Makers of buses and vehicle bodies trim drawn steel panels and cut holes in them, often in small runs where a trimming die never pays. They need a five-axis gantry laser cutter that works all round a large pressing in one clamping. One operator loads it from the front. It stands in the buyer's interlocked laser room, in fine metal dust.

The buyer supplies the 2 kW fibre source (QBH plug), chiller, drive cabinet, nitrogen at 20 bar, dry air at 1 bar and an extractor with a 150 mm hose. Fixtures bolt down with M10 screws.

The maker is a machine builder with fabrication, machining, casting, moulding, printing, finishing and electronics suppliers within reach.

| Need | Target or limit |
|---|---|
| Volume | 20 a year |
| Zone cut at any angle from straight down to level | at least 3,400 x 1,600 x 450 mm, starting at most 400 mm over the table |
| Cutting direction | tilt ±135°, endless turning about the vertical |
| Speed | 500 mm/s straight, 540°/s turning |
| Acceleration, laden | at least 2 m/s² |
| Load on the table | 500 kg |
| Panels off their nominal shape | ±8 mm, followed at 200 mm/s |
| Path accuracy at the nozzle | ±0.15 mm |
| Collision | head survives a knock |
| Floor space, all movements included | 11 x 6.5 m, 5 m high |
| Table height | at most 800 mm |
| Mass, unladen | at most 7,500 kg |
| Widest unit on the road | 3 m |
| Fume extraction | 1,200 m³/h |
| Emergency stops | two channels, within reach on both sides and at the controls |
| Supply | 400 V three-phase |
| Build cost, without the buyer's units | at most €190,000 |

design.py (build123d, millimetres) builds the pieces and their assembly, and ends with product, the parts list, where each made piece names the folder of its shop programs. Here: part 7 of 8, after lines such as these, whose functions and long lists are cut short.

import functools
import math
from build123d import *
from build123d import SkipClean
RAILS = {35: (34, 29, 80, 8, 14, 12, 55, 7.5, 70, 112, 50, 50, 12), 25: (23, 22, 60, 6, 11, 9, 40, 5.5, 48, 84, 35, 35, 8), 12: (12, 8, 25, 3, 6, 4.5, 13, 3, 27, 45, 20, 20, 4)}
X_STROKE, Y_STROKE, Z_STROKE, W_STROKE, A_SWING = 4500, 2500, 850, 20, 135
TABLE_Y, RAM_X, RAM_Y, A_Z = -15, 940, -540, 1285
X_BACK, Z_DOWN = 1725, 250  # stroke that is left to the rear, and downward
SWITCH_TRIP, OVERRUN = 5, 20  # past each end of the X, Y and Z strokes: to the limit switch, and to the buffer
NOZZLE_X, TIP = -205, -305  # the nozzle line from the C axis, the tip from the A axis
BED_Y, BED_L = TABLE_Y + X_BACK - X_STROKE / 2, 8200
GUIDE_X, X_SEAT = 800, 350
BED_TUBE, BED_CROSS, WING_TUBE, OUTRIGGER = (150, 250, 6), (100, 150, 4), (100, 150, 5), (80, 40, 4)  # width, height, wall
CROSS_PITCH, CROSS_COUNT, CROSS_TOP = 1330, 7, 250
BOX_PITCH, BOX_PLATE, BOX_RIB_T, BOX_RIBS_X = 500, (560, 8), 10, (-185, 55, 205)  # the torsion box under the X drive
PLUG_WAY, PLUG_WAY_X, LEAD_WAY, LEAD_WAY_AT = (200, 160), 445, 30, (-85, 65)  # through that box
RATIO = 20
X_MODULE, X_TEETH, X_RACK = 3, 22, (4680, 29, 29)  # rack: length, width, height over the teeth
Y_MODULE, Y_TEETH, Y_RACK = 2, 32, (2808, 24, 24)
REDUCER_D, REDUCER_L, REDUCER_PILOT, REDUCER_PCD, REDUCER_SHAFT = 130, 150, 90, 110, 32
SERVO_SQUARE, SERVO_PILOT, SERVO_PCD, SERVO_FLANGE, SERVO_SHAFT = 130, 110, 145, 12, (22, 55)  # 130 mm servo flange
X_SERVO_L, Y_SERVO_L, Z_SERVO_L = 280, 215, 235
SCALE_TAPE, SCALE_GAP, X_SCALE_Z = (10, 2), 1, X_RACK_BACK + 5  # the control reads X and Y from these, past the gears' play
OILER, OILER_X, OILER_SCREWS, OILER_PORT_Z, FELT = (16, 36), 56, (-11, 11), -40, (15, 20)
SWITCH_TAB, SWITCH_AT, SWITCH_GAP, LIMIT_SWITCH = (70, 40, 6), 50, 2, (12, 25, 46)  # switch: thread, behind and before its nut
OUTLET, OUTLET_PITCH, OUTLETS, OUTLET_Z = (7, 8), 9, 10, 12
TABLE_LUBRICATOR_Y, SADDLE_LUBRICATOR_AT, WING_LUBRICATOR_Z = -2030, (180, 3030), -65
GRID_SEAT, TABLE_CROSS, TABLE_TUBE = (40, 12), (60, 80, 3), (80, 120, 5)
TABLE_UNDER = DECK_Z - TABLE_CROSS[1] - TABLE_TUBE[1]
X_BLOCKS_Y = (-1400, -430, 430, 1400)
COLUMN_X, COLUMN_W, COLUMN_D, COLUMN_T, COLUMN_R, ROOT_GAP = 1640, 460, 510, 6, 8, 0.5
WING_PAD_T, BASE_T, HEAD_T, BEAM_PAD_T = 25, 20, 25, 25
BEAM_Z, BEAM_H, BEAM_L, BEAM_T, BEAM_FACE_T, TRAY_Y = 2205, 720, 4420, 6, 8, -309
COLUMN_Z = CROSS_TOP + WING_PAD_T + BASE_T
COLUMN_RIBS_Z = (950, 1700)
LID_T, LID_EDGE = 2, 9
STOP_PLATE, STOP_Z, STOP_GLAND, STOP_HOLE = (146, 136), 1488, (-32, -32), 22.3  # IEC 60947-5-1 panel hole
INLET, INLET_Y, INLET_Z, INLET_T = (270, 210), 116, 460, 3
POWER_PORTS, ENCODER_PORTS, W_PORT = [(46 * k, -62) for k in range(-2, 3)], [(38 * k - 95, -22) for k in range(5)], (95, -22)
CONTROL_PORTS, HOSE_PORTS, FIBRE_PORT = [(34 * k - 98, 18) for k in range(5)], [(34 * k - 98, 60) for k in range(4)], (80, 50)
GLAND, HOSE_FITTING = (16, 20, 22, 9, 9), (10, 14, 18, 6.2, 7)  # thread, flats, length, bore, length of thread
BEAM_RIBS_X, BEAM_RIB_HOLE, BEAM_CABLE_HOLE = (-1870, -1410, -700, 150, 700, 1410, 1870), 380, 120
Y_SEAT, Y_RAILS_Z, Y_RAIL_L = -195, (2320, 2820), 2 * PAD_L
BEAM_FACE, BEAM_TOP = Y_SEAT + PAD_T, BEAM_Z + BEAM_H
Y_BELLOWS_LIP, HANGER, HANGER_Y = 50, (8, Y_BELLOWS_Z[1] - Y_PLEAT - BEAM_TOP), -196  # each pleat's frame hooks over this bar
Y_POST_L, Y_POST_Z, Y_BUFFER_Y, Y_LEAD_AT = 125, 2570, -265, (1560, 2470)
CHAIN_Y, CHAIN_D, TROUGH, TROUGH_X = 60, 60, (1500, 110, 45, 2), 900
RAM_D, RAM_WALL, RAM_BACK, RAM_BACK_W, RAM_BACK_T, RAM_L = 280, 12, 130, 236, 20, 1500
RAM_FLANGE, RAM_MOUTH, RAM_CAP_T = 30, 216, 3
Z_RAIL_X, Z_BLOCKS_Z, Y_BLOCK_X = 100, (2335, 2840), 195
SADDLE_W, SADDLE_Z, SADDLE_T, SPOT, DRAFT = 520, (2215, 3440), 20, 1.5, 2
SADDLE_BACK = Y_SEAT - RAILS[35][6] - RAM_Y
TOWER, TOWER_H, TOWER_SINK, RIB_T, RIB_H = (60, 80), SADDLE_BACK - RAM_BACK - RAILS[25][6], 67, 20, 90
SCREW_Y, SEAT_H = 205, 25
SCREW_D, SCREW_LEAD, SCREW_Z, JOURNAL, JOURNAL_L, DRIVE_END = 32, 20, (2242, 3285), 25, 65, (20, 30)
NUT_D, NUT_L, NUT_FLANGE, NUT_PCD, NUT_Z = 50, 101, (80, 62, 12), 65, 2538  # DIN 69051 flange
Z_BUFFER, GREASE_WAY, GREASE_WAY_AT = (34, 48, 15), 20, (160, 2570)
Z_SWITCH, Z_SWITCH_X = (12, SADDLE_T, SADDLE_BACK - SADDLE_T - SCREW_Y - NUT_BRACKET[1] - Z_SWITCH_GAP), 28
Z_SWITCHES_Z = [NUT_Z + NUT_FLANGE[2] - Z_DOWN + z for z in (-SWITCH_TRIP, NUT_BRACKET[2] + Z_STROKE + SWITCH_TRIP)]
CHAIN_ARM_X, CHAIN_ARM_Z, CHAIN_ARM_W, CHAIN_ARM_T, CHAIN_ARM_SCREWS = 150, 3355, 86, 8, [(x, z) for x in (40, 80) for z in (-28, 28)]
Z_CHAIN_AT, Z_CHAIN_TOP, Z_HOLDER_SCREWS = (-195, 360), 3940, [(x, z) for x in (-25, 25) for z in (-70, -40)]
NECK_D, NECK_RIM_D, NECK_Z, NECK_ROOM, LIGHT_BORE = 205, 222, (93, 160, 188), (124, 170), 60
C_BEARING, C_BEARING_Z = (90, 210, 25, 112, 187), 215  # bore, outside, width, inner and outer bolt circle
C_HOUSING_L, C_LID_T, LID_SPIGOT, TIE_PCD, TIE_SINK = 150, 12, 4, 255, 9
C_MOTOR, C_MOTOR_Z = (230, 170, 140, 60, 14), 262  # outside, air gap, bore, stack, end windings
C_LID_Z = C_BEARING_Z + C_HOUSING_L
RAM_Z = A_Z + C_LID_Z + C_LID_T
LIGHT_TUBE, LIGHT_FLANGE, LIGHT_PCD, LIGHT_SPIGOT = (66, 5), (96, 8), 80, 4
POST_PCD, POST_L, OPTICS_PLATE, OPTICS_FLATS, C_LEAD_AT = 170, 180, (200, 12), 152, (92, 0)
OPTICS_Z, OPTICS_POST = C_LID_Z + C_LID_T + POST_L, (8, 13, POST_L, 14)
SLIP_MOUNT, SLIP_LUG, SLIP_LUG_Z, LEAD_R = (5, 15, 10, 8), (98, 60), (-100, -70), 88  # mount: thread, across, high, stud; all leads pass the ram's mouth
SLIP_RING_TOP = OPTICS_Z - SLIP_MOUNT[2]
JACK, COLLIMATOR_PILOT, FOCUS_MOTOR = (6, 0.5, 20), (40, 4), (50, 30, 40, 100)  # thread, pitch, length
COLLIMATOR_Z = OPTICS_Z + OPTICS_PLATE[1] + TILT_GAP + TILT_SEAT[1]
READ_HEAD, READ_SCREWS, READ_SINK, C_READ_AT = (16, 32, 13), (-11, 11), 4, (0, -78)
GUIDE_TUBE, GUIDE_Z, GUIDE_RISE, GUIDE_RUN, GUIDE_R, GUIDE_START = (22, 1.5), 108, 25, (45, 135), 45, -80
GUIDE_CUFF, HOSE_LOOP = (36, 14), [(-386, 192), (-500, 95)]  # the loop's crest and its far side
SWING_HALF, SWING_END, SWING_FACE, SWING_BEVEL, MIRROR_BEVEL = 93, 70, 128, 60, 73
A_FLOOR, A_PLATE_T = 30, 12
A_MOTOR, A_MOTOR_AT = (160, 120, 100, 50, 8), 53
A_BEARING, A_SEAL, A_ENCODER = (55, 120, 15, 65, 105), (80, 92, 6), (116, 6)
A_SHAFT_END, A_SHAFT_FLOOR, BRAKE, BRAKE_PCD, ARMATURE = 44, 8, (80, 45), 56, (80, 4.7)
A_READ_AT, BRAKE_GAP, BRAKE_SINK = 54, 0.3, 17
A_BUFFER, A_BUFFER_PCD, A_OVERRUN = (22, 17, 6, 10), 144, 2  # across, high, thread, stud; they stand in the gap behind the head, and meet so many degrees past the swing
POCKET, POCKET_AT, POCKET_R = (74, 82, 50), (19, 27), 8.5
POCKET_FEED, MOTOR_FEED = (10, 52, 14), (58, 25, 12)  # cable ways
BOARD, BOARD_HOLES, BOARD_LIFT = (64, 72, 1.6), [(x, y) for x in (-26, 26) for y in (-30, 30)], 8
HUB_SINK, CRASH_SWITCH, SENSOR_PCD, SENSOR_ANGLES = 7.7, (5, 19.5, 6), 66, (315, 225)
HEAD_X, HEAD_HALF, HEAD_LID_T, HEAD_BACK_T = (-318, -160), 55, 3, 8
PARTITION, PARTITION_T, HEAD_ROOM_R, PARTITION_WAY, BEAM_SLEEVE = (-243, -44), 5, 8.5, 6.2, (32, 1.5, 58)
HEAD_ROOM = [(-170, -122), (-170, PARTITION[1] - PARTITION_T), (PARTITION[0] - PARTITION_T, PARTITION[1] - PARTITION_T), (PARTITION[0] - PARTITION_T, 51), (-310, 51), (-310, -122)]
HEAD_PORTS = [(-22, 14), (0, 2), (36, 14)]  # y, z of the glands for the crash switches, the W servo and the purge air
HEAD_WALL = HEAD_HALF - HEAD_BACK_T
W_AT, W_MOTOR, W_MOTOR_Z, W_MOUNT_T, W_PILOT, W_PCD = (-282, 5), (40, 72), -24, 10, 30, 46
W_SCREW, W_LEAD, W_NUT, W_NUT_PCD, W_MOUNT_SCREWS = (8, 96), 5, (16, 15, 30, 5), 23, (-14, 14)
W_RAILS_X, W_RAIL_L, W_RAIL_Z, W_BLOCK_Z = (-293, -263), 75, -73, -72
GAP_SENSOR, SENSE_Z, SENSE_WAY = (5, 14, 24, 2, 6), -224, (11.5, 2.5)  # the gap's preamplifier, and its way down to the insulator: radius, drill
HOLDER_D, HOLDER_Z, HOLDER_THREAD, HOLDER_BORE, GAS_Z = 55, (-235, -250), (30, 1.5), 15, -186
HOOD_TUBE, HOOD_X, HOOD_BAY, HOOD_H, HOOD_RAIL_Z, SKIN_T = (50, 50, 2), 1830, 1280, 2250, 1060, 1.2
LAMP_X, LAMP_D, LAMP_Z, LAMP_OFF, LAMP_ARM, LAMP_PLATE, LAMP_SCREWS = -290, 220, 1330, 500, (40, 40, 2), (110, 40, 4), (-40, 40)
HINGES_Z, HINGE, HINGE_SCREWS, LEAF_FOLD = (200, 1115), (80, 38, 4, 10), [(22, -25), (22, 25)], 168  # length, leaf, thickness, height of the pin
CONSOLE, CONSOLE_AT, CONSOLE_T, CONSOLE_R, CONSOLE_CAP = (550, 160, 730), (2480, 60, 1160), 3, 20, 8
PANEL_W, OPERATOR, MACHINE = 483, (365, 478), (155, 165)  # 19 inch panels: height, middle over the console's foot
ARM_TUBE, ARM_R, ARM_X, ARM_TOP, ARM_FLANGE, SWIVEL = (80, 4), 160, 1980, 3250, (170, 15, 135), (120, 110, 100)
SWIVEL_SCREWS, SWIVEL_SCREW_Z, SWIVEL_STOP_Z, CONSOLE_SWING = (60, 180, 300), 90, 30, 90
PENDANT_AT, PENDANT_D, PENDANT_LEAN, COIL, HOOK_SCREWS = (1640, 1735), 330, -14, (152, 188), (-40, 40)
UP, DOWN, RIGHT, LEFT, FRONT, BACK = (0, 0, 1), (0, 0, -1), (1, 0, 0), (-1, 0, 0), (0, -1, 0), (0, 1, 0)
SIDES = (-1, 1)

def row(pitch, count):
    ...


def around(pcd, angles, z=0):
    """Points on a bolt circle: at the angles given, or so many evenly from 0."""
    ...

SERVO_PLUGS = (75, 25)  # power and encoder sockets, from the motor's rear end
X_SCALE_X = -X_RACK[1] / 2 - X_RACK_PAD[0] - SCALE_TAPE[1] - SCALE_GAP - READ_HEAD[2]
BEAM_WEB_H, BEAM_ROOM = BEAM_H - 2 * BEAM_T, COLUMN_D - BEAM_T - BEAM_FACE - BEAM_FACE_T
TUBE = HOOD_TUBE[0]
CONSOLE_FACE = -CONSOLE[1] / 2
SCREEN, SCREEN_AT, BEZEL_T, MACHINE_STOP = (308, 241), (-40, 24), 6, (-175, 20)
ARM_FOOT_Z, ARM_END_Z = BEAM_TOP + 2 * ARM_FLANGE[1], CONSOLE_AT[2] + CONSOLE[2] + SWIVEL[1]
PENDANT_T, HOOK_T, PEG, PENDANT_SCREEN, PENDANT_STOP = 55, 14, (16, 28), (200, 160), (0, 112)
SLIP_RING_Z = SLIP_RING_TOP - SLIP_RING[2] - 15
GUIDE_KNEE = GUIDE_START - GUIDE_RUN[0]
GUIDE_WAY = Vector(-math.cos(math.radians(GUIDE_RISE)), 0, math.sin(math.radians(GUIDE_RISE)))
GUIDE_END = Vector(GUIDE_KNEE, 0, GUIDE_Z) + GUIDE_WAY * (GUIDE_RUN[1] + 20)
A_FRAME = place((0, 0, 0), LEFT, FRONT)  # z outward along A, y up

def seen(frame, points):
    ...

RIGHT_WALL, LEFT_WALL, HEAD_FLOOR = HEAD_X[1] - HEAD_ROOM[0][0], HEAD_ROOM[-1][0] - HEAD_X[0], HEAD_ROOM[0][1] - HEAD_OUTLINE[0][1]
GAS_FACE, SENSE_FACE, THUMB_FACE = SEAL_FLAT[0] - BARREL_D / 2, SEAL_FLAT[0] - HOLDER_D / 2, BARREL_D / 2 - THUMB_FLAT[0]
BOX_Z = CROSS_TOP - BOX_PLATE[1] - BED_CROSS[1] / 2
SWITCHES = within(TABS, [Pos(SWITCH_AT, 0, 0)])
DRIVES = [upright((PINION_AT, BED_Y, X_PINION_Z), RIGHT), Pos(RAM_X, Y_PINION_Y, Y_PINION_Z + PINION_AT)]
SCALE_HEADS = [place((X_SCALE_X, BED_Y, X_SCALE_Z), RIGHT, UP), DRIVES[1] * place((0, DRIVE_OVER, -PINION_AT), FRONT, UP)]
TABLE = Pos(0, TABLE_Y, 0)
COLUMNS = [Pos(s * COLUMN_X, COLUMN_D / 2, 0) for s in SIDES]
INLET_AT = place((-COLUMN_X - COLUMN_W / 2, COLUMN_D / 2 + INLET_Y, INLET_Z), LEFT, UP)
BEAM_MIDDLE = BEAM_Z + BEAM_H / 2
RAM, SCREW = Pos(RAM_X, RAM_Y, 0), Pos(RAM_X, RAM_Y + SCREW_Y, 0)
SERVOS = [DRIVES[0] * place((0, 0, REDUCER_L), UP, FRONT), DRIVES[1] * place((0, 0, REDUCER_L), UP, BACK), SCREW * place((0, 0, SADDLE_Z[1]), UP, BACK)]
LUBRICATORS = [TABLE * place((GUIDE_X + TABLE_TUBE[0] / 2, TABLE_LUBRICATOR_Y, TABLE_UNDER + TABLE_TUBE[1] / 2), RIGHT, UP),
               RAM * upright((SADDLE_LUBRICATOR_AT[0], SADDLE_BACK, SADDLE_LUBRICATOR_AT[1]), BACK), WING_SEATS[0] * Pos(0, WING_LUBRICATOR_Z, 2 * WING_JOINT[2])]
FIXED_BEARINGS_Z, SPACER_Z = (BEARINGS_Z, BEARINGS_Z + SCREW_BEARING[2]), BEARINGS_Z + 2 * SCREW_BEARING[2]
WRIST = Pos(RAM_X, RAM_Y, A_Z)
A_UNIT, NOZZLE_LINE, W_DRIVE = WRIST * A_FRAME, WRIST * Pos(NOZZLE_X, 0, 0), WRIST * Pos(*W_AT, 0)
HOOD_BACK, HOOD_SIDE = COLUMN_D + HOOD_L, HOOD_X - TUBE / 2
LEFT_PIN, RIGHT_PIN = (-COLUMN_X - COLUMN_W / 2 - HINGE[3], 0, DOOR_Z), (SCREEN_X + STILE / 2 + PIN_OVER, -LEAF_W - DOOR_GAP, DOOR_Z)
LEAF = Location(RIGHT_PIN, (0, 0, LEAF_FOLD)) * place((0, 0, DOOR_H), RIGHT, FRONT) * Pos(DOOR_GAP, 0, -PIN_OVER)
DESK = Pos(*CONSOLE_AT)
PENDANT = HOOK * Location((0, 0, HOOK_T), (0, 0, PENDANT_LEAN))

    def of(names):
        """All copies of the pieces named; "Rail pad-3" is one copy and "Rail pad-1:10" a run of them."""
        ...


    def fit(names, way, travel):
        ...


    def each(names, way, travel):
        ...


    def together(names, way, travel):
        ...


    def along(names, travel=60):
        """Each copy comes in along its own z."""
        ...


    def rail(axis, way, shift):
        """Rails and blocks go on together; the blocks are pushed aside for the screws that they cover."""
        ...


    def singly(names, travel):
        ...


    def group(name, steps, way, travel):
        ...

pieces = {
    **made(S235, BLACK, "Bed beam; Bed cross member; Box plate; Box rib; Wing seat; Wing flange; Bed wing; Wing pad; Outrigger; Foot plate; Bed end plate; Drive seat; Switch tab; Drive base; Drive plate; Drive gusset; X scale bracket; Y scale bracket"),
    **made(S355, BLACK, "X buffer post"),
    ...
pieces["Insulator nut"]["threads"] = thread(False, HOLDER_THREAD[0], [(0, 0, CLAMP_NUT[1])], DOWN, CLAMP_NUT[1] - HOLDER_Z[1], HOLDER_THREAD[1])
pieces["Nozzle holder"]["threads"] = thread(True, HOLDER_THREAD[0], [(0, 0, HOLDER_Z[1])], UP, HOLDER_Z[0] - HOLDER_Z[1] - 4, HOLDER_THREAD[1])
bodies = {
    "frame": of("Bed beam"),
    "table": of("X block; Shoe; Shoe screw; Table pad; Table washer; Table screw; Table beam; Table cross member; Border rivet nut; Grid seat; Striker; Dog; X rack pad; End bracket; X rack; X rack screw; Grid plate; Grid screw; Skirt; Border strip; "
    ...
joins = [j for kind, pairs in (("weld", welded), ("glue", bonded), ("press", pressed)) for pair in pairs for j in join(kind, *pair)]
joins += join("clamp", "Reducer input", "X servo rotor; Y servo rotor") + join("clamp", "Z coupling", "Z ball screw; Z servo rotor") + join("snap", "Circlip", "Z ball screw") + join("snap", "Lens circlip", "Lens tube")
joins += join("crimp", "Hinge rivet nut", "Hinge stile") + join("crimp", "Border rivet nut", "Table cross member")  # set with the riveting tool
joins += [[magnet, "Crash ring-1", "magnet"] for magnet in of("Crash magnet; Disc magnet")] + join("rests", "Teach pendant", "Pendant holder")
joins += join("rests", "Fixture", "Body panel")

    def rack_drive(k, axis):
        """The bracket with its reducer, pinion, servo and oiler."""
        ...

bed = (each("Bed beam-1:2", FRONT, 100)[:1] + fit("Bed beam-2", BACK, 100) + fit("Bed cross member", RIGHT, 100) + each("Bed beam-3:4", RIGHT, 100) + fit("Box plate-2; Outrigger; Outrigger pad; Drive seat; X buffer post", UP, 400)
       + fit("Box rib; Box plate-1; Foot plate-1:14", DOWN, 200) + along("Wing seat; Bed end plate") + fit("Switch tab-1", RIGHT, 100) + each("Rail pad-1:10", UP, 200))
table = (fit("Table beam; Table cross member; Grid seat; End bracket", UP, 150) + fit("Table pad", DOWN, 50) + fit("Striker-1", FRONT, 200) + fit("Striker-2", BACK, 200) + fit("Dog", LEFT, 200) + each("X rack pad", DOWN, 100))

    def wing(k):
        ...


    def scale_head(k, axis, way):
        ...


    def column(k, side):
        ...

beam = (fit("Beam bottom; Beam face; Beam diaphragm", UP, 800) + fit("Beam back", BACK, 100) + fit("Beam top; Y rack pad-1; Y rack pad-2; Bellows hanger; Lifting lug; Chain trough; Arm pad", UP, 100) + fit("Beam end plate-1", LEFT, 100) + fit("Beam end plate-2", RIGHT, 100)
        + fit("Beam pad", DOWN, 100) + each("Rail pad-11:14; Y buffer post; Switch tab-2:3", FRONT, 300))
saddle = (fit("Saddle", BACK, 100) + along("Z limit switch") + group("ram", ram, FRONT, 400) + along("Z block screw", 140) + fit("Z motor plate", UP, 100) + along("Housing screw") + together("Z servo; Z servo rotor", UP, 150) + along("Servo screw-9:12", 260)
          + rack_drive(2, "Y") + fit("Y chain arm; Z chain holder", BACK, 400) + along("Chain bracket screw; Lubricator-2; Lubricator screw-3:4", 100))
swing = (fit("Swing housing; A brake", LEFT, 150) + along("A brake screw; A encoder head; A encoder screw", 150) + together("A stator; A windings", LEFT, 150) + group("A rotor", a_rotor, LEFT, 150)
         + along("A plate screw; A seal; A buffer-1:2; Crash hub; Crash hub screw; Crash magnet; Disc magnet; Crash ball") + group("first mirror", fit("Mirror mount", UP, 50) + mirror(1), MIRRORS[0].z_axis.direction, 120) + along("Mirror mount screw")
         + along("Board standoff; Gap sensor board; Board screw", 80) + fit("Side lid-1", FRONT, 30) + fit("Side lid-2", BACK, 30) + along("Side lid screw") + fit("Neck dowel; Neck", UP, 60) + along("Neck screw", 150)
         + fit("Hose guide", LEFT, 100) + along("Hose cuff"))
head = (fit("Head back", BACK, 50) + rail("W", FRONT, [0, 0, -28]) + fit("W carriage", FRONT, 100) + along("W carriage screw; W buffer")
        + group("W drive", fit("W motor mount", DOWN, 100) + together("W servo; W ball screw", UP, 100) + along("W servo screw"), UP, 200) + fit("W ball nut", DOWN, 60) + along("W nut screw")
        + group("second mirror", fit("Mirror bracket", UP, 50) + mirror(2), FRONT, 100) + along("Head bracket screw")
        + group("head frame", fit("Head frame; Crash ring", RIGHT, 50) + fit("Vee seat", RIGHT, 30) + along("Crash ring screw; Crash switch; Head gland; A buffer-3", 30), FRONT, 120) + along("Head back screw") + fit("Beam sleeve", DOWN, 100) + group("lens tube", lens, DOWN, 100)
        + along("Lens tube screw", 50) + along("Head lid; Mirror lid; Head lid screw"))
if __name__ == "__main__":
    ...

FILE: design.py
    optics = (together("Slip ring stator; Slip ring rotor", DOWN, 50)
              + along("Slip ring mount; Optics plate; Slip ring screw") + group("collimator", along("Collimator seat; Seat adjusting screw; Collimator; Collimator screw"), UP, 50) + along("Seat washer; Seat pull screw"))
    wrist = (fit("C bearing plate; C seal", DOWN, 50) + together("C bearing outer ring; C bearing inner ring", UP, 50) + along("C bearing screw") + fit("C housing", UP, 50) + along("C plate screw") + together("C stator; C windings", UP, 200)
             + fit("Collar", UP, 200) + along("Collar screw") + group("swing housing", swing, DOWN, 100) + group("C shaft", fit("C shaft; C rotor; C encoder ring", UP, 150), UP, 200) + along("C shaft screw; Light tube; Light tube screw", 200) + fit("Beam guard", UP, 400)
             + group("C lid", fit("C lid; C encoder head", DOWN, 50) + along("C encoder screw"), UP, 100) + along("C lid screw; Optics post") + group("optics", optics, UP, 250) + along("Optics plate screw; Slip ring set screw"))
    duct = fit("Extraction duct", UP, 50) + along("Duct cap; Duct outlet cap; Duct stub")
    hood_back = (fit("Hood back rail; Hood lower post-9:15; Hood back mid rail; Hood upper post-7:8; Hood back top rail", UP, 300) + along("Hood end plate-5:10")
                 + fit("Duct stay; Lamp arm", FRONT, 100) + group("duct", duct, UP, 300))
    hood_side = lambda k: fit(f"Hood side rail-{2 * k - 1}; Hood lower post-{4 * k - 3}:{4 * k}; Hood side mid rail-{k}; Hood upper post-{3 * k - 2}:{3 * k}; Hood front post-{k}; Hood side rail-{2 * k}", UP, 300)
    bow = lambda k: group(f"bow {k}", along(f"Roof bow-{k}; Hood end plate-{2 * k - 3}:{2 * k - 2}"), UP, 100)
    hood = (group("hood back", hood_back, UP, 100) + group("left hood side", hood_side(1), LEFT, 200) + group("right hood side", hood_side(2), RIGHT, 200)
            + group("front bow", along("Lintel end plate-1") + fit("Roof bow-1; Lintel; Lintel end plate-2", RIGHT, 60), UP, 200) + bow(2) + bow(3) + along("Hood frame screw", 80))
    door = fit("Hinge stile-1; Door rail; Door stile-1", FRONT, 100) + fit("Door skin", LEFT, 50)
    screen = fit("Screen stile; Leaf rail-1:3; Hinge stile-2", FRONT, 100) + fit("Screen skin", RIGHT, 50)
    leaf = fit("Hinge stile-3; Leaf rail-4:6; Door stile-2", LEAF.x_axis.direction, 100) + along("Leaf skin")
    console = (fit("Console shell; Console floor; Console roof", BACK, 200) + along("Console handle; Handle screw", 40) + together("Swivel flange; Swivel socket", UP, 50) + along("Swivel screw", 40)
               + together("Operator panel; Operator display; Operator keys; Soft keys", FRONT, 100) + together("Machine panel; Machine keys; Override knob", FRONT, 100)
               + together("Emergency stop body-3; Emergency stop button-3", FRONT, 80) + along("Emergency stop nut-3") + along("Console panel screw; Console panel nut; Console back; Console back screw"))
    order = (
        group("bed", bed, UP, 100) + wing(1) + wing(2) + along("Wing washer; Wing bolt; Lubricator-3; Lubricator screw-5:6", 100) + fit("Foot locknut; Levelling foot", DOWN, 160)
        + rail("X", UP, [0, 140, 0]) + rack_drive(1, "X") + scale_head(1, "X", FRONT) + along("X buffer; Limit switch-1")
        + fit("Shoe", UP, 100) + along("Shoe screw")
        + group("table", group("table frame", table, UP, 100) + fit("X rack", RIGHT, 60) + along("X rack screw; X scale tape; Lubricator-1; Lubricator screw-1:2", 100), UP, 400) + along("Table washer; Table screw", 250) + along("Border rivet nut") + fit("Grid plate; Skirt; Border strip", UP, 400) + along("Grid screw; Border washer; Border screw")
        + fit("X front bellows; X rear bellows", UP, 10)
        + group("front cover", fit("End cover-1; Grille-1", UP, 50), FRONT, 250) + group("rear cover", fit("End cover-2; Grille-2", UP, 50), BACK, 250) + along("End cover screw")
        + group("left column", column(1, "Left"), UP, 100) + group("right column", column(2, "Right"), UP, 100) + along("Column washer; Column bolt") + group("beam", beam, UP, 100) + singly("Beam bolt", 60) + each("Beam dowel", DOWN, 400)
        + along("Limit switch-2:3; Cable bush-2:3", 40) + rail("Y", FRONT, [-140, 0, 0]) + along("Y rack; Y rack screw; Y scale tape; Buffer", 50)
        + [{"group": "saddle", "steps": saddle}, {"put": ["@saddle"], "path": [[0, 0, 40], [0, -700, 0]]}] + along("Saddle screw") + scale_head(2, "Y", RIGHT)
        + group("wrist", wrist, DOWN, 440) + singly("Tie screw", 340) + group("head", head, LEFT, 30) + along("Lanyard; Lanyard screw; Cover standoff") + fit("Lower ram cover; Upper ram cover", UP, 1800) + along("Ram cover screw; Ram cap; Ram cap screw")
        + fit("Left saddle cover", LEFT, 200) + fit("Right saddle cover", RIGHT, 200) + along("Saddle cover screw") + fit("Saddle lid", UP, 800) + along("Saddle lid screw", 20) + fit("Y left bellows; Y right bellows", FRONT, 400)
        + group("left stop", fit("Stop plate", FRONT, 50) + together("Emergency stop body-1; Emergency stop button-1", FRONT, 60) + along("Emergency stop nut-1"), FRONT, 80)
        + group("right stop", fit("Pendant plate", FRONT, 50) + together("Emergency stop body-2; Emergency stop button-2", FRONT, 60) + along("Emergency stop nut-2; Pendant gland; Pendant gland nut"), FRONT, 80)
        + group("inlet", along("Inlet plate; Inlet socket; W socket; Encoder socket; Control socket; Inlet gland; Fibre gland; Inlet gland nut; Socket locknut; Inlet locknut; Fibre gland nut"), LEFT, 80) + along("Cable bush-1; Earth washer; Earth screw; Knee lid; Column lid; Beam lid; Lid screw")
        + group("hood", group("hood frame", hood, UP, 100) + along("Valance; Valance screw"), BACK, 4500) + along("Hood washer; Hood bolt", 80) + together("Lamp foot; Lamp globe", UP, 100)
        + along("Lamp screw; Lower side panel; Upper side panel; Lower back panel; Upper back panel; Outlet panel; Roof panel; Panel screw", 80)
        + group("side screen", group("screen frame", screen, UP, 50) + along("Hinge rivet nut-5:8") + fit("Window tape; Laser safety window", LEFT, 50), FRONT, 100) + along("Screen bolt")
        + along("Hinge frame leaf; Hinge screw-1:8") + group("left door", group("door frame", door, UP, 50) + along("Hinge rivet nut-1:4; Hinge door leaf-1:2; Hinge screw-9:12"), FRONT, 100)
        + group("right leaf", group("leaf frame", leaf, UP, 50) + along("Hinge rivet nut-9:12; Hinge door leaf-3:4; Hinge screw-13:16"), RIGHT, 100) + along("Hinge pin", 90)
        + group("console arm", fit("Arm flange; Console arm", UP, 50), UP, 100) + along("Arm screw") + group("console", console, DOWN, 100) + along("Swivel pin screw; Swivel set screw; Swivel stop screw", 30)
        + along("Pendant holder; Pendant holder screw") + [{"put": of("Teach pendant; Pendant display; Pendant keys; Pendant jog keys; Pendant stop button"), "path": [[0, 0, 34], [0, -100, 0]]}] + fit("Fixture", FRONT, 3000) + along("Fixture screw") + fit("Body panel", FRONT, 3000)
    )

    # ------------------------------------------------------------ cables and hoses
    def lead(d, finish, *route):
        """Each point is (body, place) or (body, place, direction); without one, the lead heads from its last point to its next."""
        at = [Vector(p[1]) for p in route]
        ways = [Vector(p[2]) if len(p) > 2 else at[min(k + 1, len(at) - 1)] - at[max(k - 1, 0)] for k, p in enumerate(route)]
        return {"d": d, "finish": finish, "through": [[p[0], [round(v, 1) for v in a], [round(v, 3) for v in w.normalized()]] for p, a, w in zip(route, at, ways)]}

    def local(body, frame, *points):
        """Points (place) or (place, direction) of a frame that isn't turned."""
        return [(body, frame.position + Vector(p[0]), p[1]) if isinstance(p[0], tuple) else (body, frame.position + Vector(p)) for p in points]

    def inlet(port, side=0):
        x, y = port
        start = INLET_T + GLAND[2] if port in [*HOSE_PORTS, FIBRE_PORT] else INLET_T - 22
        return [("frame", (INLET_AT * Pos(x, y + side, z)).position, RIGHT) for z in (start, -70)]

    def plug(body, servo, length, k):
        at = SERVOS[servo]
        return [(body, (at * Pos(SERVO_SQUARE / 2 + out, 0, length - SERVO_PLUGS[k])).position, -at.x_axis.direction) for out in (70, 30)]

    def under_bed(a):
        return local("frame", Pos(0, COLUMN_D / 2 + a, 0), ((-COLUMN_X, 0, COLUMN_Z - BASE_T), DOWN), ((-COLUMN_X + 300, 0, 40), RIGHT), ((-GUIDE_X + 200, 0, 40), RIGHT))

    def up_box(x, y):
        """From the floor into the box under the X drive."""
        return local("frame", Pos(x, BED_Y + y, 0), ((0, 90, 25), FRONT), ((0, 0, BOX_Z - BED_CROSS[1] / 2 - BOX_PLATE[1]), UP))

    def up_column(a, b):
        """From the inlet to the first diaphragm of the beam."""
        return local("frame", COLUMNS[0], ((a, b, COLUMN_RIBS_Z[0] - 100), UP), ((a, b, BEAM_Z + 100), UP)) + [in_beam(BEAM_RIBS_X[1], a, b)]

    def in_beam(x, a, b):
        return "frame", (x, COLUMN_D - BEAM_T - BEAM_ROOM / 2 + b, BEAM_MIDDLE - a), RIGHT

    def y_chain(a=0, b=0):
        return [("frame", (TROUGH_X - TROUGH[0] / 2, CHAIN_Y + b, BEAM_TOP + TROUGH[3] + CHAIN_D / 2 - a), RIGHT), ("saddle", (RAM_X + CHAIN_ARM_X + CHAIN_ARM_T, CHAIN_Y + b, CHAIN_ARM_Z + a), LEFT)]

    def z_chain(a=0, b=0):
        x, y = Z_CHAIN_AT
        return local("saddle", RAM, ((x + a, y + b, SADDLE_Z[1]), UP), ((0.62 * x + a, 0.42 * y, Z_CHAIN_TOP + b), (-x, -y, 0))) + local("ram", RAM, ((a, -b, RAM_Z + RAM_L + RAM_CAP_T), DOWN))

    LANES = [p[:2] for p in around(CHAIN_D - 16, 12) + around(20, 6)] + [(0, 0)]

    def to_saddle(port, lane, side=0):
        a, b = LANES[lane]
        return inlet(port, side) + up_column(a, b) + [in_beam(BEAM_RIBS_X[2], a, b), ("frame", (-BEAM_CABLE_HOLE - 25 + a, CHAIN_Y + b, BEAM_TOP - 8 - a), (1, 0, 0.8))] + y_chain(a, b)

    def to_ram(port, lane, side=0):
        a, b = LANES[lane]
        x, y = Z_CHAIN_AT
        return to_saddle(port, lane, side) + local("saddle", RAM, ((x + 100, CHAIN_Y - RAM_Y + b, CHAIN_ARM_Z + a - 30), (-1, 0, -0.4)), ((x + a, y + 110, SADDLE_Z[1] - 150 + b), FRONT)) + z_chain(a, b)

    def past_optics(x, y):
        return local("ram", WRIST, *[((x, y, z), DOWN) for z in (OPTICS_Z + 350, OPTICS_Z - 10)])

    def to_slip_ring(x, y):
        return past_optics(x, y) + local("ram", WRIST, ((x, y, SLIP_RING_TOP + SLIP_LUG_Z[1]), DOWN))

    def from_slip_ring(angle):
        r = LIGHT_TUBE[0] / 2 - LIGHT_TUBE[1] - 4
        return local("neck", WRIST, *[(around(2 * r, [angle], z)[0], DOWN) for z in (SLIP_RING_Z + 30, NECK_ROOM[1] - 5)])

    def pocket_feed(side, x):
        return local("neck", WRIST, *[((POCKET_FEED[0] + x, side * POCKET_FEED[1], z), DOWN) for z in (SWING_HALF + 5, POCKET_AT[1] + POCKET[1] / 2)])

    def from_board(x, y):
        """Up out of the pocket, and round the beam guard."""
        return local("neck", WRIST, ((POCKET_AT[0] + x, BOARD_FACE - 5, POCKET_AT[1] + 26), UP), *[((POCKET_FEED[0], y - POCKET_FEED[1], SWING_HALF + z), UP) for z in (-22, 2)], ((-22, y - 32, GUIDE_Z + 6), (-1, 1, 0)))

    def loop(lane, port):
        """Through the hose guide and round A to a fitting of the head."""
        v, w = around(10, 5)[lane][:2]
        across, (y, z) = Vector(GUIDE_WAY.Z, 0, -GUIDE_WAY.X) * w + (0, v, 0), (HEAD_PORTS + [(0, 0)])[port]
        return local("neck", WRIST, ((-NECK_ROOM[0] / 2 + 8, v, GUIDE_Z + w), LEFT), ((GUIDE_KNEE + 10, v, GUIDE_Z + w), LEFT), (tuple(GUIDE_END - GUIDE_WAY * (GUIDE_RUN[1] + 10) + across), tuple(GUIDE_WAY)),
                     (tuple(GUIDE_END + GUIDE_WAY * 6 + across), tuple(GUIDE_WAY)), ((HOSE_LOOP[0][0], 2 * v, HOSE_LOOP[0][1] + w), LEFT), ((HOSE_LOOP[1][0] - w, 2 * v + y / 2, HOSE_LOOP[1][1]), DOWN))

    def into_head(port):
        y, z = HEAD_PORTS[port]
        return local("head", WRIST, ((HEAD_X[0] - 70, y, z), RIGHT), ((HEAD_X[0] + LEFT_WALL + 1, y, z), RIGHT))

    def sleeve(d, lane, port, *route):
        """Keeps spatter off a line of the loop, from the hose cuff to its fitting; without a route, to a gland of the head."""
        gland = [] if route else into_head(port)[:1] + local("head", WRIST, ((HEAD_X[0] - HOSE_FITTING[2] - 2, *HEAD_PORTS[port]), RIGHT))
        return lead(d + 2, SLEEVE, *loop(lane, port)[3:], *gland, *route)

    def grease(body, lubricator, k, *route):
        at = LUBRICATORS[lubricator]
        return lead(4, PALE, *[(body, (at * Pos(row(OUTLET_PITCH, OUTLETS)[k], -OUTLET[1] - out, OUTLET_Z)).position, -at.y_axis.direction) for out in (0, 10)], *route)

    def x_block_line(k, side, y):
        """Along a table beam to the side of a block's end cap; those of the left side first cross over the beams."""
        z, cap, beside = TABLE_UNDER + TABLE_TUBE[1] / 2 + row(OUTLET_PITCH, OUTLETS)[k], y - 48, side * (GUIDE_X + TABLE_TUBE[0] / 2 + 4)
        over = [((x, TABLE_LUBRICATOR_Y + 80 + 8 * k, TABLE_UNDER + TABLE_TUBE[1] + 12), LEFT) for x in (GUIDE_X + 30, -GUIDE_X - 30)] + [((beside - 30, TABLE_LUBRICATOR_Y + 260, z), BACK)]
        return grease("table", 0, k, *local("table", TABLE, *over * (side < 0), ((beside, y - 150, z), BACK), ((side * (GUIDE_X + 95), cap, 430), DOWN),
                                            ((side * (GUIDE_X + 0.48 * RAILS[35][8]), cap, X_SEAT + 35), (-side, 0, 0))))

    def behind_saddle(k, *route):
        """Down between the Y blocks; the places are taken from the saddle's back."""
        return grease("saddle", 1, k, *local("saddle", RAM * Pos(0, SADDLE_BACK, 0), ((125 - 10 * k, OUTLET_Z, Y_RAILS_Z[1] + 60), DOWN), *route))

    def y_block_line(k, side, z):
        return behind_saddle(k, *[((125 - 10 * k, OUTLET_Z, z + 100), DOWN)] * (z < Y_RAILS_Z[1]), ((side * (Y_BLOCK_X - RAILS[35][9] / 2), OUTLET_Z, z), (side, 0, 0)))

    def z_block_line(k, side, upper):
        (x, z), way = GREASE_WAY_AT, 1 if upper else -1
        cap = Z_BLOCKS_Z[upper] - way * 36
        return behind_saddle(k, ((side * (x - 50), 25, z + 60), DOWN), *[((side * x, y, z + 4 * way), FRONT) for y in (4, -SADDLE_T - 4)], ((side * x, -TOWER_H - 10, cap - way * 50), (0, 0, way)),
                             ((side * (Z_RAIL_X + 0.48 * RAILS[25][8]), -TOWER_H - 10, cap), (-side, 0, 0)))

    def coil(turns):
        """The pendant's lead hangs in turns over its holder."""
        x, middle = PENDANT_AT[0], PENDANT_AT[1] + 72 - COIL[1]
        steps = [((k + 6) * math.pi / 4, 8 * (k // 8)) for k in range(8 * turns - 3)]
        return [("frame", (x + (COIL[0] + out) * math.sin(a), -9.5, middle + (COIL[1] + out) * math.cos(a)), (COIL[0] * math.cos(a), 0, -COIL[1] * math.sin(a))) for a, out in steps]

    POWER, SIGNAL, CONTROL, HOSE, PALE, SLEEVE = "#d9731c rubber", "#3f9a3c rubber", "#55585c rubber", "#2d62b8 plastic", "#d8d8d0 plastic", "#a8452c rubber"
    STOP_BACK = 47 - LID_T
    X_SWITCH_END, *Y_SWITCH_ENDS = [(at * Pos(0, 0, -LIMIT_SWITCH[1])).position for at in SWITCHES]
    CRASH_SWITCH_ENDS = [tuple(p) for p in seen(A_FRAME, around(SENSOR_PCD, SENSOR_ANGLES, CRASH_SWITCH[2] - HEAD_ROOM[0][0]))]
    OILER_PORTS = [((at * Pos(OILER_X, -OILER[1] / 2, OILER_PORT_Z)).position, at.y_axis.direction) for at in DRIVES]
    BOARD_FACE = POCKET[2] - SWING_HALF - BOARD_LIFT - BOARD[2]
    GAS_WAY = local("head", WRIST, ((HEAD_X[0] - 75, 0, -70), (0.6, 0, -1))) + local("nozzle", WRIST, ((HEAD_X[0] + 10, 0, GAS_Z), RIGHT))
    GAP_WAY = (local("head", WRIST, ((HEAD_X[0] - 80, -6, -74), (0.6, 0, -1)))
               + local("nozzle", WRIST, ((HEAD_X[0] + 10, -4, GAS_Z - 14), (1, 0, -0.7)), ((NOZZLE_X + SENSE_FACE - GAP_SENSOR[2], 0, SENSE_Z), RIGHT)))

    # The drives, the laser source and the safety relay stand in floor cabinets of their own; every line starts at the inlet plate.
    # Rails: 400 V 3~ 32 A to the drives' 560 V bus; 48 V 5 A for W; 24 V 10 A for brakes, console, lamp, switches, focus and board; 5 V from each drive to its encoder and scale.
    # Motor sockets 1 to 5, each with its brake's cores: X (18 A peak drive, 4 x 2.5 + 2 x 1 mm2), Y (9 A, 4 x 1.5 + 2 x 1), Z (12 A, 4 x 1.5 + 2 x 1), C (9 A), A (6 A). W (48 V, 8 A) has its own kind.
    # Encoder sockets 1 to 5: X motor and scale, Y motor and scale, Z, C, A and W.
    # Control sockets 1 to 5: X limit switch; Y and Z limit switches; lamp and stop loop; console and pendant; focus motor and the head's board (24 V 0.1 A: gap signal and crash switches).
    # The lines of A, W and the board pass the slip ring, motors and brakes on its 10 A rings. All leads of the wrist have in-line plugs behind the ram's hatch.
    # The four stop buttons lie in series in two channels, and each crash switch feeds one channel of the safety relay. It shuts the laser at once and has X, Y, Z and W brake at their peak, C and A along their
    # ramp of 2,000 degrees/s2. Once all stand, the brakes of X, Y, Z, A and W close, and the drives lose their power.
    # Glands: cutting gas (20 bar), purge air (1 bar), cooling water to the collimator and back, and the fibre, which is drawn in through the beam's hand holes and laid into the opened chains.
    # The nitrogen valve is fed through the stop loop: without current it shuts and vents the line.
    # Main switch, fuses and valves are in the cabinets. Their 10 mm2 earth lead goes on the earth screw; each motor has an earth core of its own.
    # The front is open, so the machine must stand in an interlocked laser room, whose door switch lies in the stop loop.
    cables = [
        lead(13, POWER, *inlet(POWER_PORTS[0]), *under_bed(15), *up_box(PLUG_WAY_X - 25, 0), *plug("frame", 0, X_SERVO_L, 0)),
        lead(8, SIGNAL, *inlet(ENCODER_PORTS[0], 3), *under_bed(35), *up_box(PLUG_WAY_X + 25, 0), *plug("frame", 0, X_SERVO_L, 1)),
        lead(5, SIGNAL, *inlet(ENCODER_PORTS[0], -4), *under_bed(-15), *up_box(LEAD_WAY_AT[0] + 6, LEAD_WAY_AT[1] - 4),
             *local("frame", Pos(0, BED_Y, 0), ((LEAD_WAY_AT[0] + 6, LEAD_WAY_AT[1] - 4, CROSS_TOP + 10), UP), ((X_SCALE_X + 6, 50, X_SCALE_Z - 55), UP), ((X_SCALE_X + 6, READ_HEAD[1] / 2, X_SCALE_Z), FRONT))),
        lead(5, CONTROL, *inlet(CONTROL_PORTS[0]), *under_bed(-30), *up_box(LEAD_WAY_AT[0] - 6, LEAD_WAY_AT[1] - 4), ("frame", (LEAD_WAY_AT[0] - 6, BED_Y + LEAD_WAY_AT[1] - 4, CROSS_TOP + 10), UP), ("frame", X_SWITCH_END, UP)),
        lead(CHAIN_D, "black plastic", *y_chain()),
        lead(CHAIN_D, "black plastic", *z_chain()),
        lead(11, POWER, *to_saddle(POWER_PORTS[1], 0), *plug("saddle", 1, Y_SERVO_L, 0)),
        lead(8, SIGNAL, *to_saddle(ENCODER_PORTS[1], 1, 3), *plug("saddle", 1, Y_SERVO_L, 1)),
        lead(5, SIGNAL, *to_saddle(ENCODER_PORTS[1], 12, -4), *local("saddle", SCALE_HEADS[1], ((70, 50, 250), DOWN), ((50, 20, 40), DOWN), ((READ_HEAD[1] / 2, -6, 0), LEFT))),
        lead(11, POWER, *to_saddle(POWER_PORTS[2], 2), ("saddle", (RAM_X + 20, CHAIN_Y - 40, SADDLE_Z[1] + 80)), *plug("saddle", 2, Z_SERVO_L, 0)),
        lead(8, SIGNAL, *to_saddle(ENCODER_PORTS[2], 3), ("saddle", (RAM_X + 20, CHAIN_Y - 20, SADDLE_Z[1] + 120)), *plug("saddle", 2, Z_SERVO_L, 1)),
        lead(4, CONTROL, *to_saddle(CONTROL_PORTS[1], 13, -2), *local("saddle", RAM * Pos(0, SADDLE_BACK, 0), ((100, 120, CHAIN_ARM_Z - 60), FRONT), ((100, 5, Z_SWITCHES_Z[1] - 60), DOWN), ((100, 5, BEAM_TOP), DOWN),
                                                                    ((Z_SWITCH_X, 18, Z_SWITCHES_Z[0] + 20), DOWN), ((Z_SWITCH_X, 0, Z_SWITCHES_Z[0]), FRONT))),
        lead(4, CONTROL, *to_saddle(CONTROL_PORTS[1], 14, 2), *local("saddle", RAM * Pos(0, SADDLE_BACK, 0), ((90, 120, CHAIN_ARM_Z - 70), FRONT), ((60, 30, Z_SWITCHES_Z[1]), LEFT), ((Z_SWITCH_X, 0, Z_SWITCHES_Z[1]), FRONT))),
        lead(9, POWER, *to_ram(POWER_PORTS[3], 4), *past_optics(*C_LEAD_AT), *local("ram", WRIST, ((*C_LEAD_AT, C_MOTOR_Z + C_MOTOR[3] + C_MOTOR[4]), DOWN))),
        lead(10, POWER, *to_ram(POWER_PORTS[4], 5), *to_slip_ring(-LEAD_R, -18)),
        lead(7, POWER, *to_ram(W_PORT, 15), *to_slip_ring(-LEAD_R, 0)),
        lead(6, SIGNAL, *to_ram(ENCODER_PORTS[3], 6), *past_optics(0, -LEAD_R), *local("ram", WRIST, *[((*C_READ_AT, z), DOWN) for z in (C_LID_Z + 35, C_LID_Z - LID_SPIGOT)])),
        lead(8, SIGNAL, *to_ram(ENCODER_PORTS[4], 7), *to_slip_ring(-LEAD_R, 18)),
        lead(6, CONTROL, *to_ram(CONTROL_PORTS[4], 16, 3), *to_slip_ring(-18, LEAD_R)),
        lead(5, CONTROL, *to_ram(CONTROL_PORTS[4], 17, -3), *local("ram", WRIST, *[((FOCUS_MOTOR[0] - 10, 0, COLLIMATOR_Z + z), DOWN) for z in (300, FOCUS_MOTOR[3])])),
        lead(8, HOSE, *to_ram(HOSE_PORTS[0], 8), *to_slip_ring(0, LEAD_R)),
        lead(6, HOSE, *to_ram(HOSE_PORTS[1], 9), *to_slip_ring(18, LEAD_R)),
        *[lead(6, HOSE, *to_ram(HOSE_PORTS[k], k + 8), *local("ram", WRIST, ((0, s * 50, COLLIMATOR_Z + 320), DOWN), ((0, s * 50, COLLIMATOR_Z + 180), DOWN), ((0, s * 18, COLLIMATOR_Z + 145), (0, -s, 0)))) for k, s in zip((2, 3), SIDES)],
        lead(7, "#e8c820 plastic", *to_ram(FIBRE_PORT, 18), *local("ram", WRIST, ((0, 0, COLLIMATOR_Z + 240), DOWN))),
        # grease lines; the outlets that are left are plugged
        *[x_block_line(2 + k + 2 * (1 - side), side, y) for side in SIDES for k, y in enumerate(X_BLOCKS_Y)],
        grease("frame", 2, 4, ("frame", (-GUIDE_X + 60, COLUMN_D / 2, 40), RIGHT), *up_box(LEAD_WAY_AT[0], LEAD_WAY_AT[1] + 7), ("frame", (LEAD_WAY_AT[0], BED_Y + LEAD_WAY_AT[1] + 7, CROSS_TOP + 10), UP), ("frame", *OILER_PORTS[0])),
        y_block_line(1, 1, Y_RAILS_Z[1]), y_block_line(4, 1, Y_RAILS_Z[0]), y_block_line(5, -1, Y_RAILS_Z[0]), y_block_line(8, -1, Y_RAILS_Z[1]),
        z_block_line(2, 1, True), z_block_line(3, 1, False), z_block_line(6, -1, False), z_block_line(7, -1, True),
        grease("saddle", 1, 9, ("saddle", (RAM_X + 90, HANGER_Y, OILER_PORTS[1][0].Z), (-1, 1, 0)), ("saddle", *OILER_PORTS[1])),
        grease("saddle", 1, 0, *local("saddle", RAM * Pos(0, SADDLE_BACK, SADDLE_LUBRICATOR_AT[1]), ((220, 50, -40), BACK), ((220, 85, 20), UP), ((220, 85, 170), UP), ((100, 40, 230), LEFT), ((-100, 40, 260), LEFT)), *z_chain(*LANES[0]),
               *local("ram", RAM * Pos(0, 0, NUT_Z + NUT_FLANGE[2] / 2), ((0, 50, 80), DOWN), ((0, RAM_BACK - RAM_BACK_T - 5, 0), BACK), ((0, SCREW_Y - NUT_FLANGE[1] / 2, 0), BACK))),
        # below the slip ring
        lead(6, POWER, *from_slip_ring(70), *pocket_feed(1, 3), *local("neck", WRIST, ((-14, MOTOR_FEED[0], MOTOR_FEED[1] + 2), LEFT), ((-A_FLOOR - 3, MOTOR_FEED[0], MOTOR_FEED[1] + 2), LEFT), ((A_MOTOR[4] - A_MOTOR_AT, MOTOR_FEED[0] + 5, MOTOR_FEED[1] + 4), LEFT))),
        lead(4, CONTROL, *from_slip_ring(100), *pocket_feed(1, -3), *local("neck", WRIST, ((-14, MOTOR_FEED[0], MOTOR_FEED[1] - 3.5), LEFT), ((-A_FLOOR - 2, MOTOR_FEED[0], MOTOR_FEED[1] - 3.5), LEFT), ((-A_FLOOR - 9, BRAKE[0] / 2 - 2, 12), FRONT))),
        lead(4, SIGNAL, *from_slip_ring(260), *pocket_feed(-1, -4), *local("neck", WRIST, ((POCKET_FEED[0] - 6, -MOTOR_FEED[0], POCKET_AT[1] + BOARD[1] / 2 - 2), (-0.3, -0.2, -1)), ((-14, -MOTOR_FEED[0], MOTOR_FEED[1]), LEFT), ((-A_FLOOR - 2, -MOTOR_FEED[0], MOTOR_FEED[1] - 2), (-1, 0, -0.6)), ((-A_FLOOR - 8, -58, -15), DOWN), ((-A_FLOOR - 7, -16, -A_READ_AT), BACK))),
        lead(4, CONTROL, *from_slip_ring(290), *pocket_feed(-1, 4), *local("neck", WRIST, ((POCKET_AT[0] + 12, BOARD_FACE - 5, POCKET_AT[1] + 26), DOWN))),
        lead(6, PALE, *from_slip_ring(180), *loop(0, 1), *into_head(1), *local("head", WRIST, ((W_AT[0] - W_MOTOR[0] / 2, *HEAD_PORTS[1]), RIGHT))),
        lead(6, PALE, *from_slip_ring(150), *loop(1, 2), *into_head(2), *local("head", WRIST, ((PARTITION[0], *HEAD_PORTS[2]), RIGHT))),
        lead(6, PALE, *from_slip_ring(210), *loop(4, 3), *GAS_WAY, *local("nozzle", WRIST, ((NOZZLE_X + GAS_FACE, 0, GAS_Z), RIGHT))),
        lead(4, PALE, *from_board(-2, -4), *loop(2, 0), *into_head(0), *local("head", WRIST, ((PARTITION[0], *HEAD_PORTS[0]), RIGHT), ((-226, -38, 4), (1, -0.3, -1)), ((-196, -32, -23), (1, 0.4, 0)), (CRASH_SWITCH_ENDS[0], RIGHT))),
        lead(2.5, PALE, *local("head", WRIST, (CRASH_SWITCH_ENDS[0], LEFT), ((-182, 0, -36), BACK), (CRASH_SWITCH_ENDS[1], RIGHT))),
        lead(3, PALE, *from_board(-14, 4), *loop(3, 3), *GAP_WAY),
        *[sleeve(d, lane, port) for d, lane, port in ((6, 0, 1), (6, 1, 2), (4, 2, 0))],
        sleeve(6, 4, 3, *GAS_WAY, *local("nozzle", WRIST, ((NOZZLE_X + GAS_FACE - HOSE_FITTING[2] - 2, 0, GAS_Z), RIGHT))),
        sleeve(3, 3, 3, *GAP_WAY),
        lead(1, PALE, *local("nozzle", NOZZLE_LINE, ((SENSE_FACE + GAP_SENSOR[4], 0, SENSE_Z), RIGHT), ((-SENSE_WAY[0] - 3, 0, SENSE_Z), RIGHT), ((-SENSE_WAY[0], 0, SENSE_Z - 3), DOWN), ((-SENSE_WAY[0], 0, HOLDER_Z[1]), DOWN))),
        # switches, lamp, console and pendant
        *[lead(5, CONTROL, *inlet(CONTROL_PORTS[1], 7 * s), *up_column(45, 10 * s)[:2], *([in_beam(x, 45, 10) for x in BEAM_RIBS_X[1:6]] if s > 0 else []), ("frame", (s * Y_LEAD_AT[0], BEAM_FACE + 40, Y_LEAD_AT[1]), FRONT),
               ("frame", (s * Y_LEAD_AT[0], BEAM_FACE - 15, Y_LEAD_AT[1]), FRONT), ("frame", end, DOWN)) for s, end in zip(SIDES, Y_SWITCH_ENDS)],
        lead(6, CONTROL, *inlet(CONTROL_PORTS[2], 5), *local("frame", COLUMNS[0], ((-COLUMN_W / 4, 60, COLUMN_RIBS_Z[0]), UP), ((-COLUMN_W / 4, COLUMN_D / 2 - 20, HOOD_RAIL_Z + 40), BACK), ((-COLUMN_W / 4, COLUMN_D / 2 + 100, HOOD_RAIL_Z + 40), BACK)),
             ("frame", (TUBE + 20 - HOOD_X, HOOD_BACK - 300, HOOD_RAIL_Z + 40), BACK), ("frame", (300 - HOOD_X, HOOD_BACK - TUBE - 20, HOOD_RAIL_Z), RIGHT), ("frame", (LAMP_X - 200, HOOD_BACK - TUBE - 20, HOOD_RAIL_Z + 30), RIGHT),
             ("frame", (LAMP_X, HOOD_BACK - LAMP_OFF + 12, HOOD_RAIL_Z + 50), FRONT)),
        lead(6, CONTROL, *inlet(CONTROL_PORTS[2], -5), *local("frame", COLUMNS[0], ((-60, -60, COLUMN_RIBS_Z[0]), UP), ((0, STOP_BACK - COLUMN_D / 2, STOP_Z - 4), FRONT))),
        lead(6, CONTROL, ("frame", (-COLUMN_X, STOP_BACK, STOP_Z + 4), BACK), *local("frame", COLUMNS[0], ((60, -40, COLUMN_RIBS_Z[1]), UP)), *up_column(60, -40)[1:], *[in_beam(x, 60, -40) for x in BEAM_RIBS_X[2:6]],
             *local("frame", COLUMNS[1], ((-60, -40, BEAM_Z + 100), DOWN), ((-60, -40, COLUMN_RIBS_Z[1]), DOWN), ((0, STOP_BACK - COLUMN_D / 2, STOP_Z), FRONT))),
        lead(10, CONTROL, *inlet(CONTROL_PORTS[3], 4), *up_column(-50, 0), *[in_beam(x, -50, 0) for x in BEAM_RIBS_X[2:]], *local("frame", Pos(ARM_X, CONSOLE_AT[1], 0), ((0, 0, BEAM_TOP - 60), UP), ((0, 0, ARM_TOP - ARM_R), UP), ((ARM_R, 0, ARM_TOP), RIGHT)),
             *local("frame", Pos(*CONSOLE_AT[:2], 0), ((-ARM_R, 0, ARM_TOP), RIGHT), ((0, 0, ARM_TOP - ARM_R), DOWN), ((0, 0, ARM_END_Z), DOWN)), *local("console", DESK, ((0, 0, CONSOLE[2] - 20), DOWN), ((0, CONSOLE_FACE + 70, OPERATOR[1] + 60), FRONT))),
        lead(6, CONTROL, *local("console", DESK, ((0, CONSOLE_FACE + 70, OPERATOR[1] - 100), BACK), ((0, CONSOLE_FACE + 110, OPERATOR[1] - 200), DOWN), ((0, CONSOLE_FACE + 50, MACHINE[1]), FRONT))),
        lead(6, CONTROL, *local("console", DESK, ((-100, CONSOLE_FACE + 50, MACHINE[1]), BACK), ((MACHINE_STOP[0] + 35, CONSOLE_FACE + 100, MACHINE[1] + 10), LEFT), ((MACHINE_STOP[0], CONSOLE_FACE - BEZEL_T + 47, MACHINE[1] + MACHINE_STOP[1]), FRONT))),
        lead(8, "#5aa832 rubber", *inlet(CONTROL_PORTS[3], -5), *up_column(-50, 40), *[in_beam(x, -50, 40) for x in BEAM_RIBS_X[2:6]], *local("frame", COLUMNS[1], ((50, 40, BEAM_Z + 100), DOWN), ((50, 40, COLUMN_RIBS_Z[1]), DOWN)),
             *[("frame", (COLUMN_X + STOP_GLAND[0], y, STOP_Z + STOP_GLAND[1]), FRONT) for y in (40, -28)], *coil(4), ("frame", (PENDANT * Pos(70, -PENDANT_D / 2 - 45, PENDANT_T / 2)).position, LEFT), ("frame", (PENDANT * Pos(0, -PENDANT_D / 2, PENDANT_T / 2)).position, UP)),
    ]

    def joint(name, kind, on_body, moves, at, axis, **more):
        return {"name": name, "type": kind, "on": on_body, "moves": moves, "at": list(at), "axis": list(axis), **more}

    X_RANGE, Y_RANGE, Z_RANGE = ([low - OVERRUN, low + stroke + OVERRUN] for low, stroke in ((X_BACK - X_STROKE, X_STROKE), (-Y_STROKE / 2 - RAM_X, Y_STROKE), (-Z_DOWN, Z_STROKE)))
    A_RANGE, W_RANGE = [s * (A_SWING + A_OVERRUN) for s in SIDES], [s * W_STROKE / 2 for s in SIDES]
    TIP_AT = (RAM_X + NOZZLE_X, RAM_Y, A_Z + TIP)

    # Each drive keeps its axis within its stroke by its absolute encoder. Past that, X, Y and Z have limit switches, and their ranges end on buffers, as do those of A and W.
    product = {
        "name": "Five-axis gantry laser cutter",
        "yearly": 20,
        "pieces": pieces,
        "bodies": bodies,
        "joins": joins,
        "joints": [
            joint("X", "slide", "frame", "table", (GUIDE_X, TABLE_Y, X_SEAT + 20), BACK, range=X_RANGE),
            joint("Y", "slide", "frame", "saddle", (RAM_X, Y_SEAT - 20, Y_RAILS_Z[0]), RIGHT, range=Y_RANGE),
            joint("Z", "slide", "saddle", "ram", (RAM_X + Z_RAIL_X, RAM_Y + RAM_BACK + 15, sum(Z_BLOCKS_Z) / 2), UP, range=Z_RANGE),
            joint("C", "hinge", "ram", "neck", (RAM_X, RAM_Y, A_Z + C_BEARING_Z + C_BEARING[2] / 2), UP),
            joint("A", "hinge", "neck", "head", (RAM_X - SWING_FACE + A_BEARING[2] / 2, RAM_Y, A_Z), RIGHT, range=A_RANGE),
            joint("W", "slide", "head", "nozzle", (RAM_X + W_RAILS_X[1], RAM_Y + HEAD_WALL - 5, A_Z + W_BLOCK_Z), UP, range=W_RANGE),
            joint("X pinion", "hinge", "frame", "X pinion", DRIVES[0].position, RIGHT),
            joint("X rotor", "hinge", "frame", "X rotor", (DRIVES[0] * Pos(0, 0, REDUCER_L)).position, RIGHT),
            joint("Y pinion", "hinge", "saddle", "Y pinion", DRIVES[1].position, UP),
            joint("Y rotor", "hinge", "saddle", "Y rotor", (DRIVES[1] * Pos(0, 0, REDUCER_L)).position, UP),
            joint("Z screw", "hinge", "saddle", "Z screw", (RAM_X, RAM_Y + SCREW_Y, FIXED_BEARINGS_Z[1]), UP),
            joint("W screw", "hinge", "head", "W screw", (W_DRIVE * Pos(0, 0, W_MOTOR_Z)).position, UP),
            joint("left door", "hinge", "frame", "left door", Vector(LEFT_PIN) + (0, 0, HINGES_Z[0]), UP, range=[-181, 0], holds_by="hand"),
            joint("right leaf", "hinge", "frame", "right leaf", Vector(RIGHT_PIN) + (0, 0, HINGES_Z[0]), UP, range=[-LEAF_FOLD, 0], holds_by="hand"),
            joint("console", "hinge", "frame", "console", Vector(CONSOLE_AT) + (0, 0, CONSOLE[2] + 12), UP, range=[-CONSOLE_SWING, CONSOLE_SWING], holds_by=["Swivel socket-1", "Swivel flange-1"]),
        ],
        "stops": [
            {"joint": "X", "at": X_RANGE[0], "between": ["Striker-2", "X buffer-2"]}, {"joint": "X", "at": X_RANGE[1], "between": ["Striker-1", "X buffer-1"]},
            {"joint": "Y", "at": Y_RANGE[0], "between": ["Left saddle cover-1", "Buffer-1"]}, {"joint": "Y", "at": Y_RANGE[1], "between": ["Right saddle cover-1", "Buffer-2"]},
            {"joint": "Z", "at": Z_RANGE[0], "between": ["Z ball nut-1", "Z buffer-1"]}, {"joint": "Z", "at": Z_RANGE[1], "between": ["Z ball nut-1", "Z buffer-2"]},
            {"joint": "A", "at": A_RANGE[0], "between": ["A buffer-3", "A buffer-1"]}, {"joint": "A", "at": A_RANGE[1], "between": ["A buffer-3", "A buffer-2"]},
            {"joint": "W", "at": W_RANGE[0], "between": ["W buffer-1", "Head frame-1"]}, {"joint": "W", "at": W_RANGE[1], "between": ["W buffer-2", "W motor mount-1"]},
            *[{"joint": "console", "at": s * CONSOLE_SWING, "between": ["Swivel flange-1", "Swivel stop screw-1"]} for s in SIDES],
        ],
        "couples": [
            {"follows": "X pinion", "drive": "X", "ratio": -360 / (math.pi * X_MODULE * X_TEETH), "between": ["X pinion-1", "X rack-1"]},
            {"follows": "X rotor", "drive": "X pinion", "ratio": RATIO, "between": ["Reducer input-1", "Reducer output-1"], "unit": True},
            {"follows": "Y pinion", "drive": "Y", "ratio": 360 / (math.pi * Y_MODULE * Y_TEETH), "between": ["Y pinion-1", "Y rack-1"]},
            {"follows": "Y rotor", "drive": "Y pinion", "ratio": RATIO, "between": ["Reducer input-2", "Reducer output-2"], "unit": True},
            {"follows": "Z screw", "drive": "Z", "ratio": -360 / SCREW_LEAD, "between": ["Z ball screw-1", "Z ball nut-1"], "unit": True},
            {"follows": "W screw", "drive": "W", "ratio": -360 / W_LEAD, "between": ["W ball screw-1", "W ball nut-1"], "unit": True},
        ],
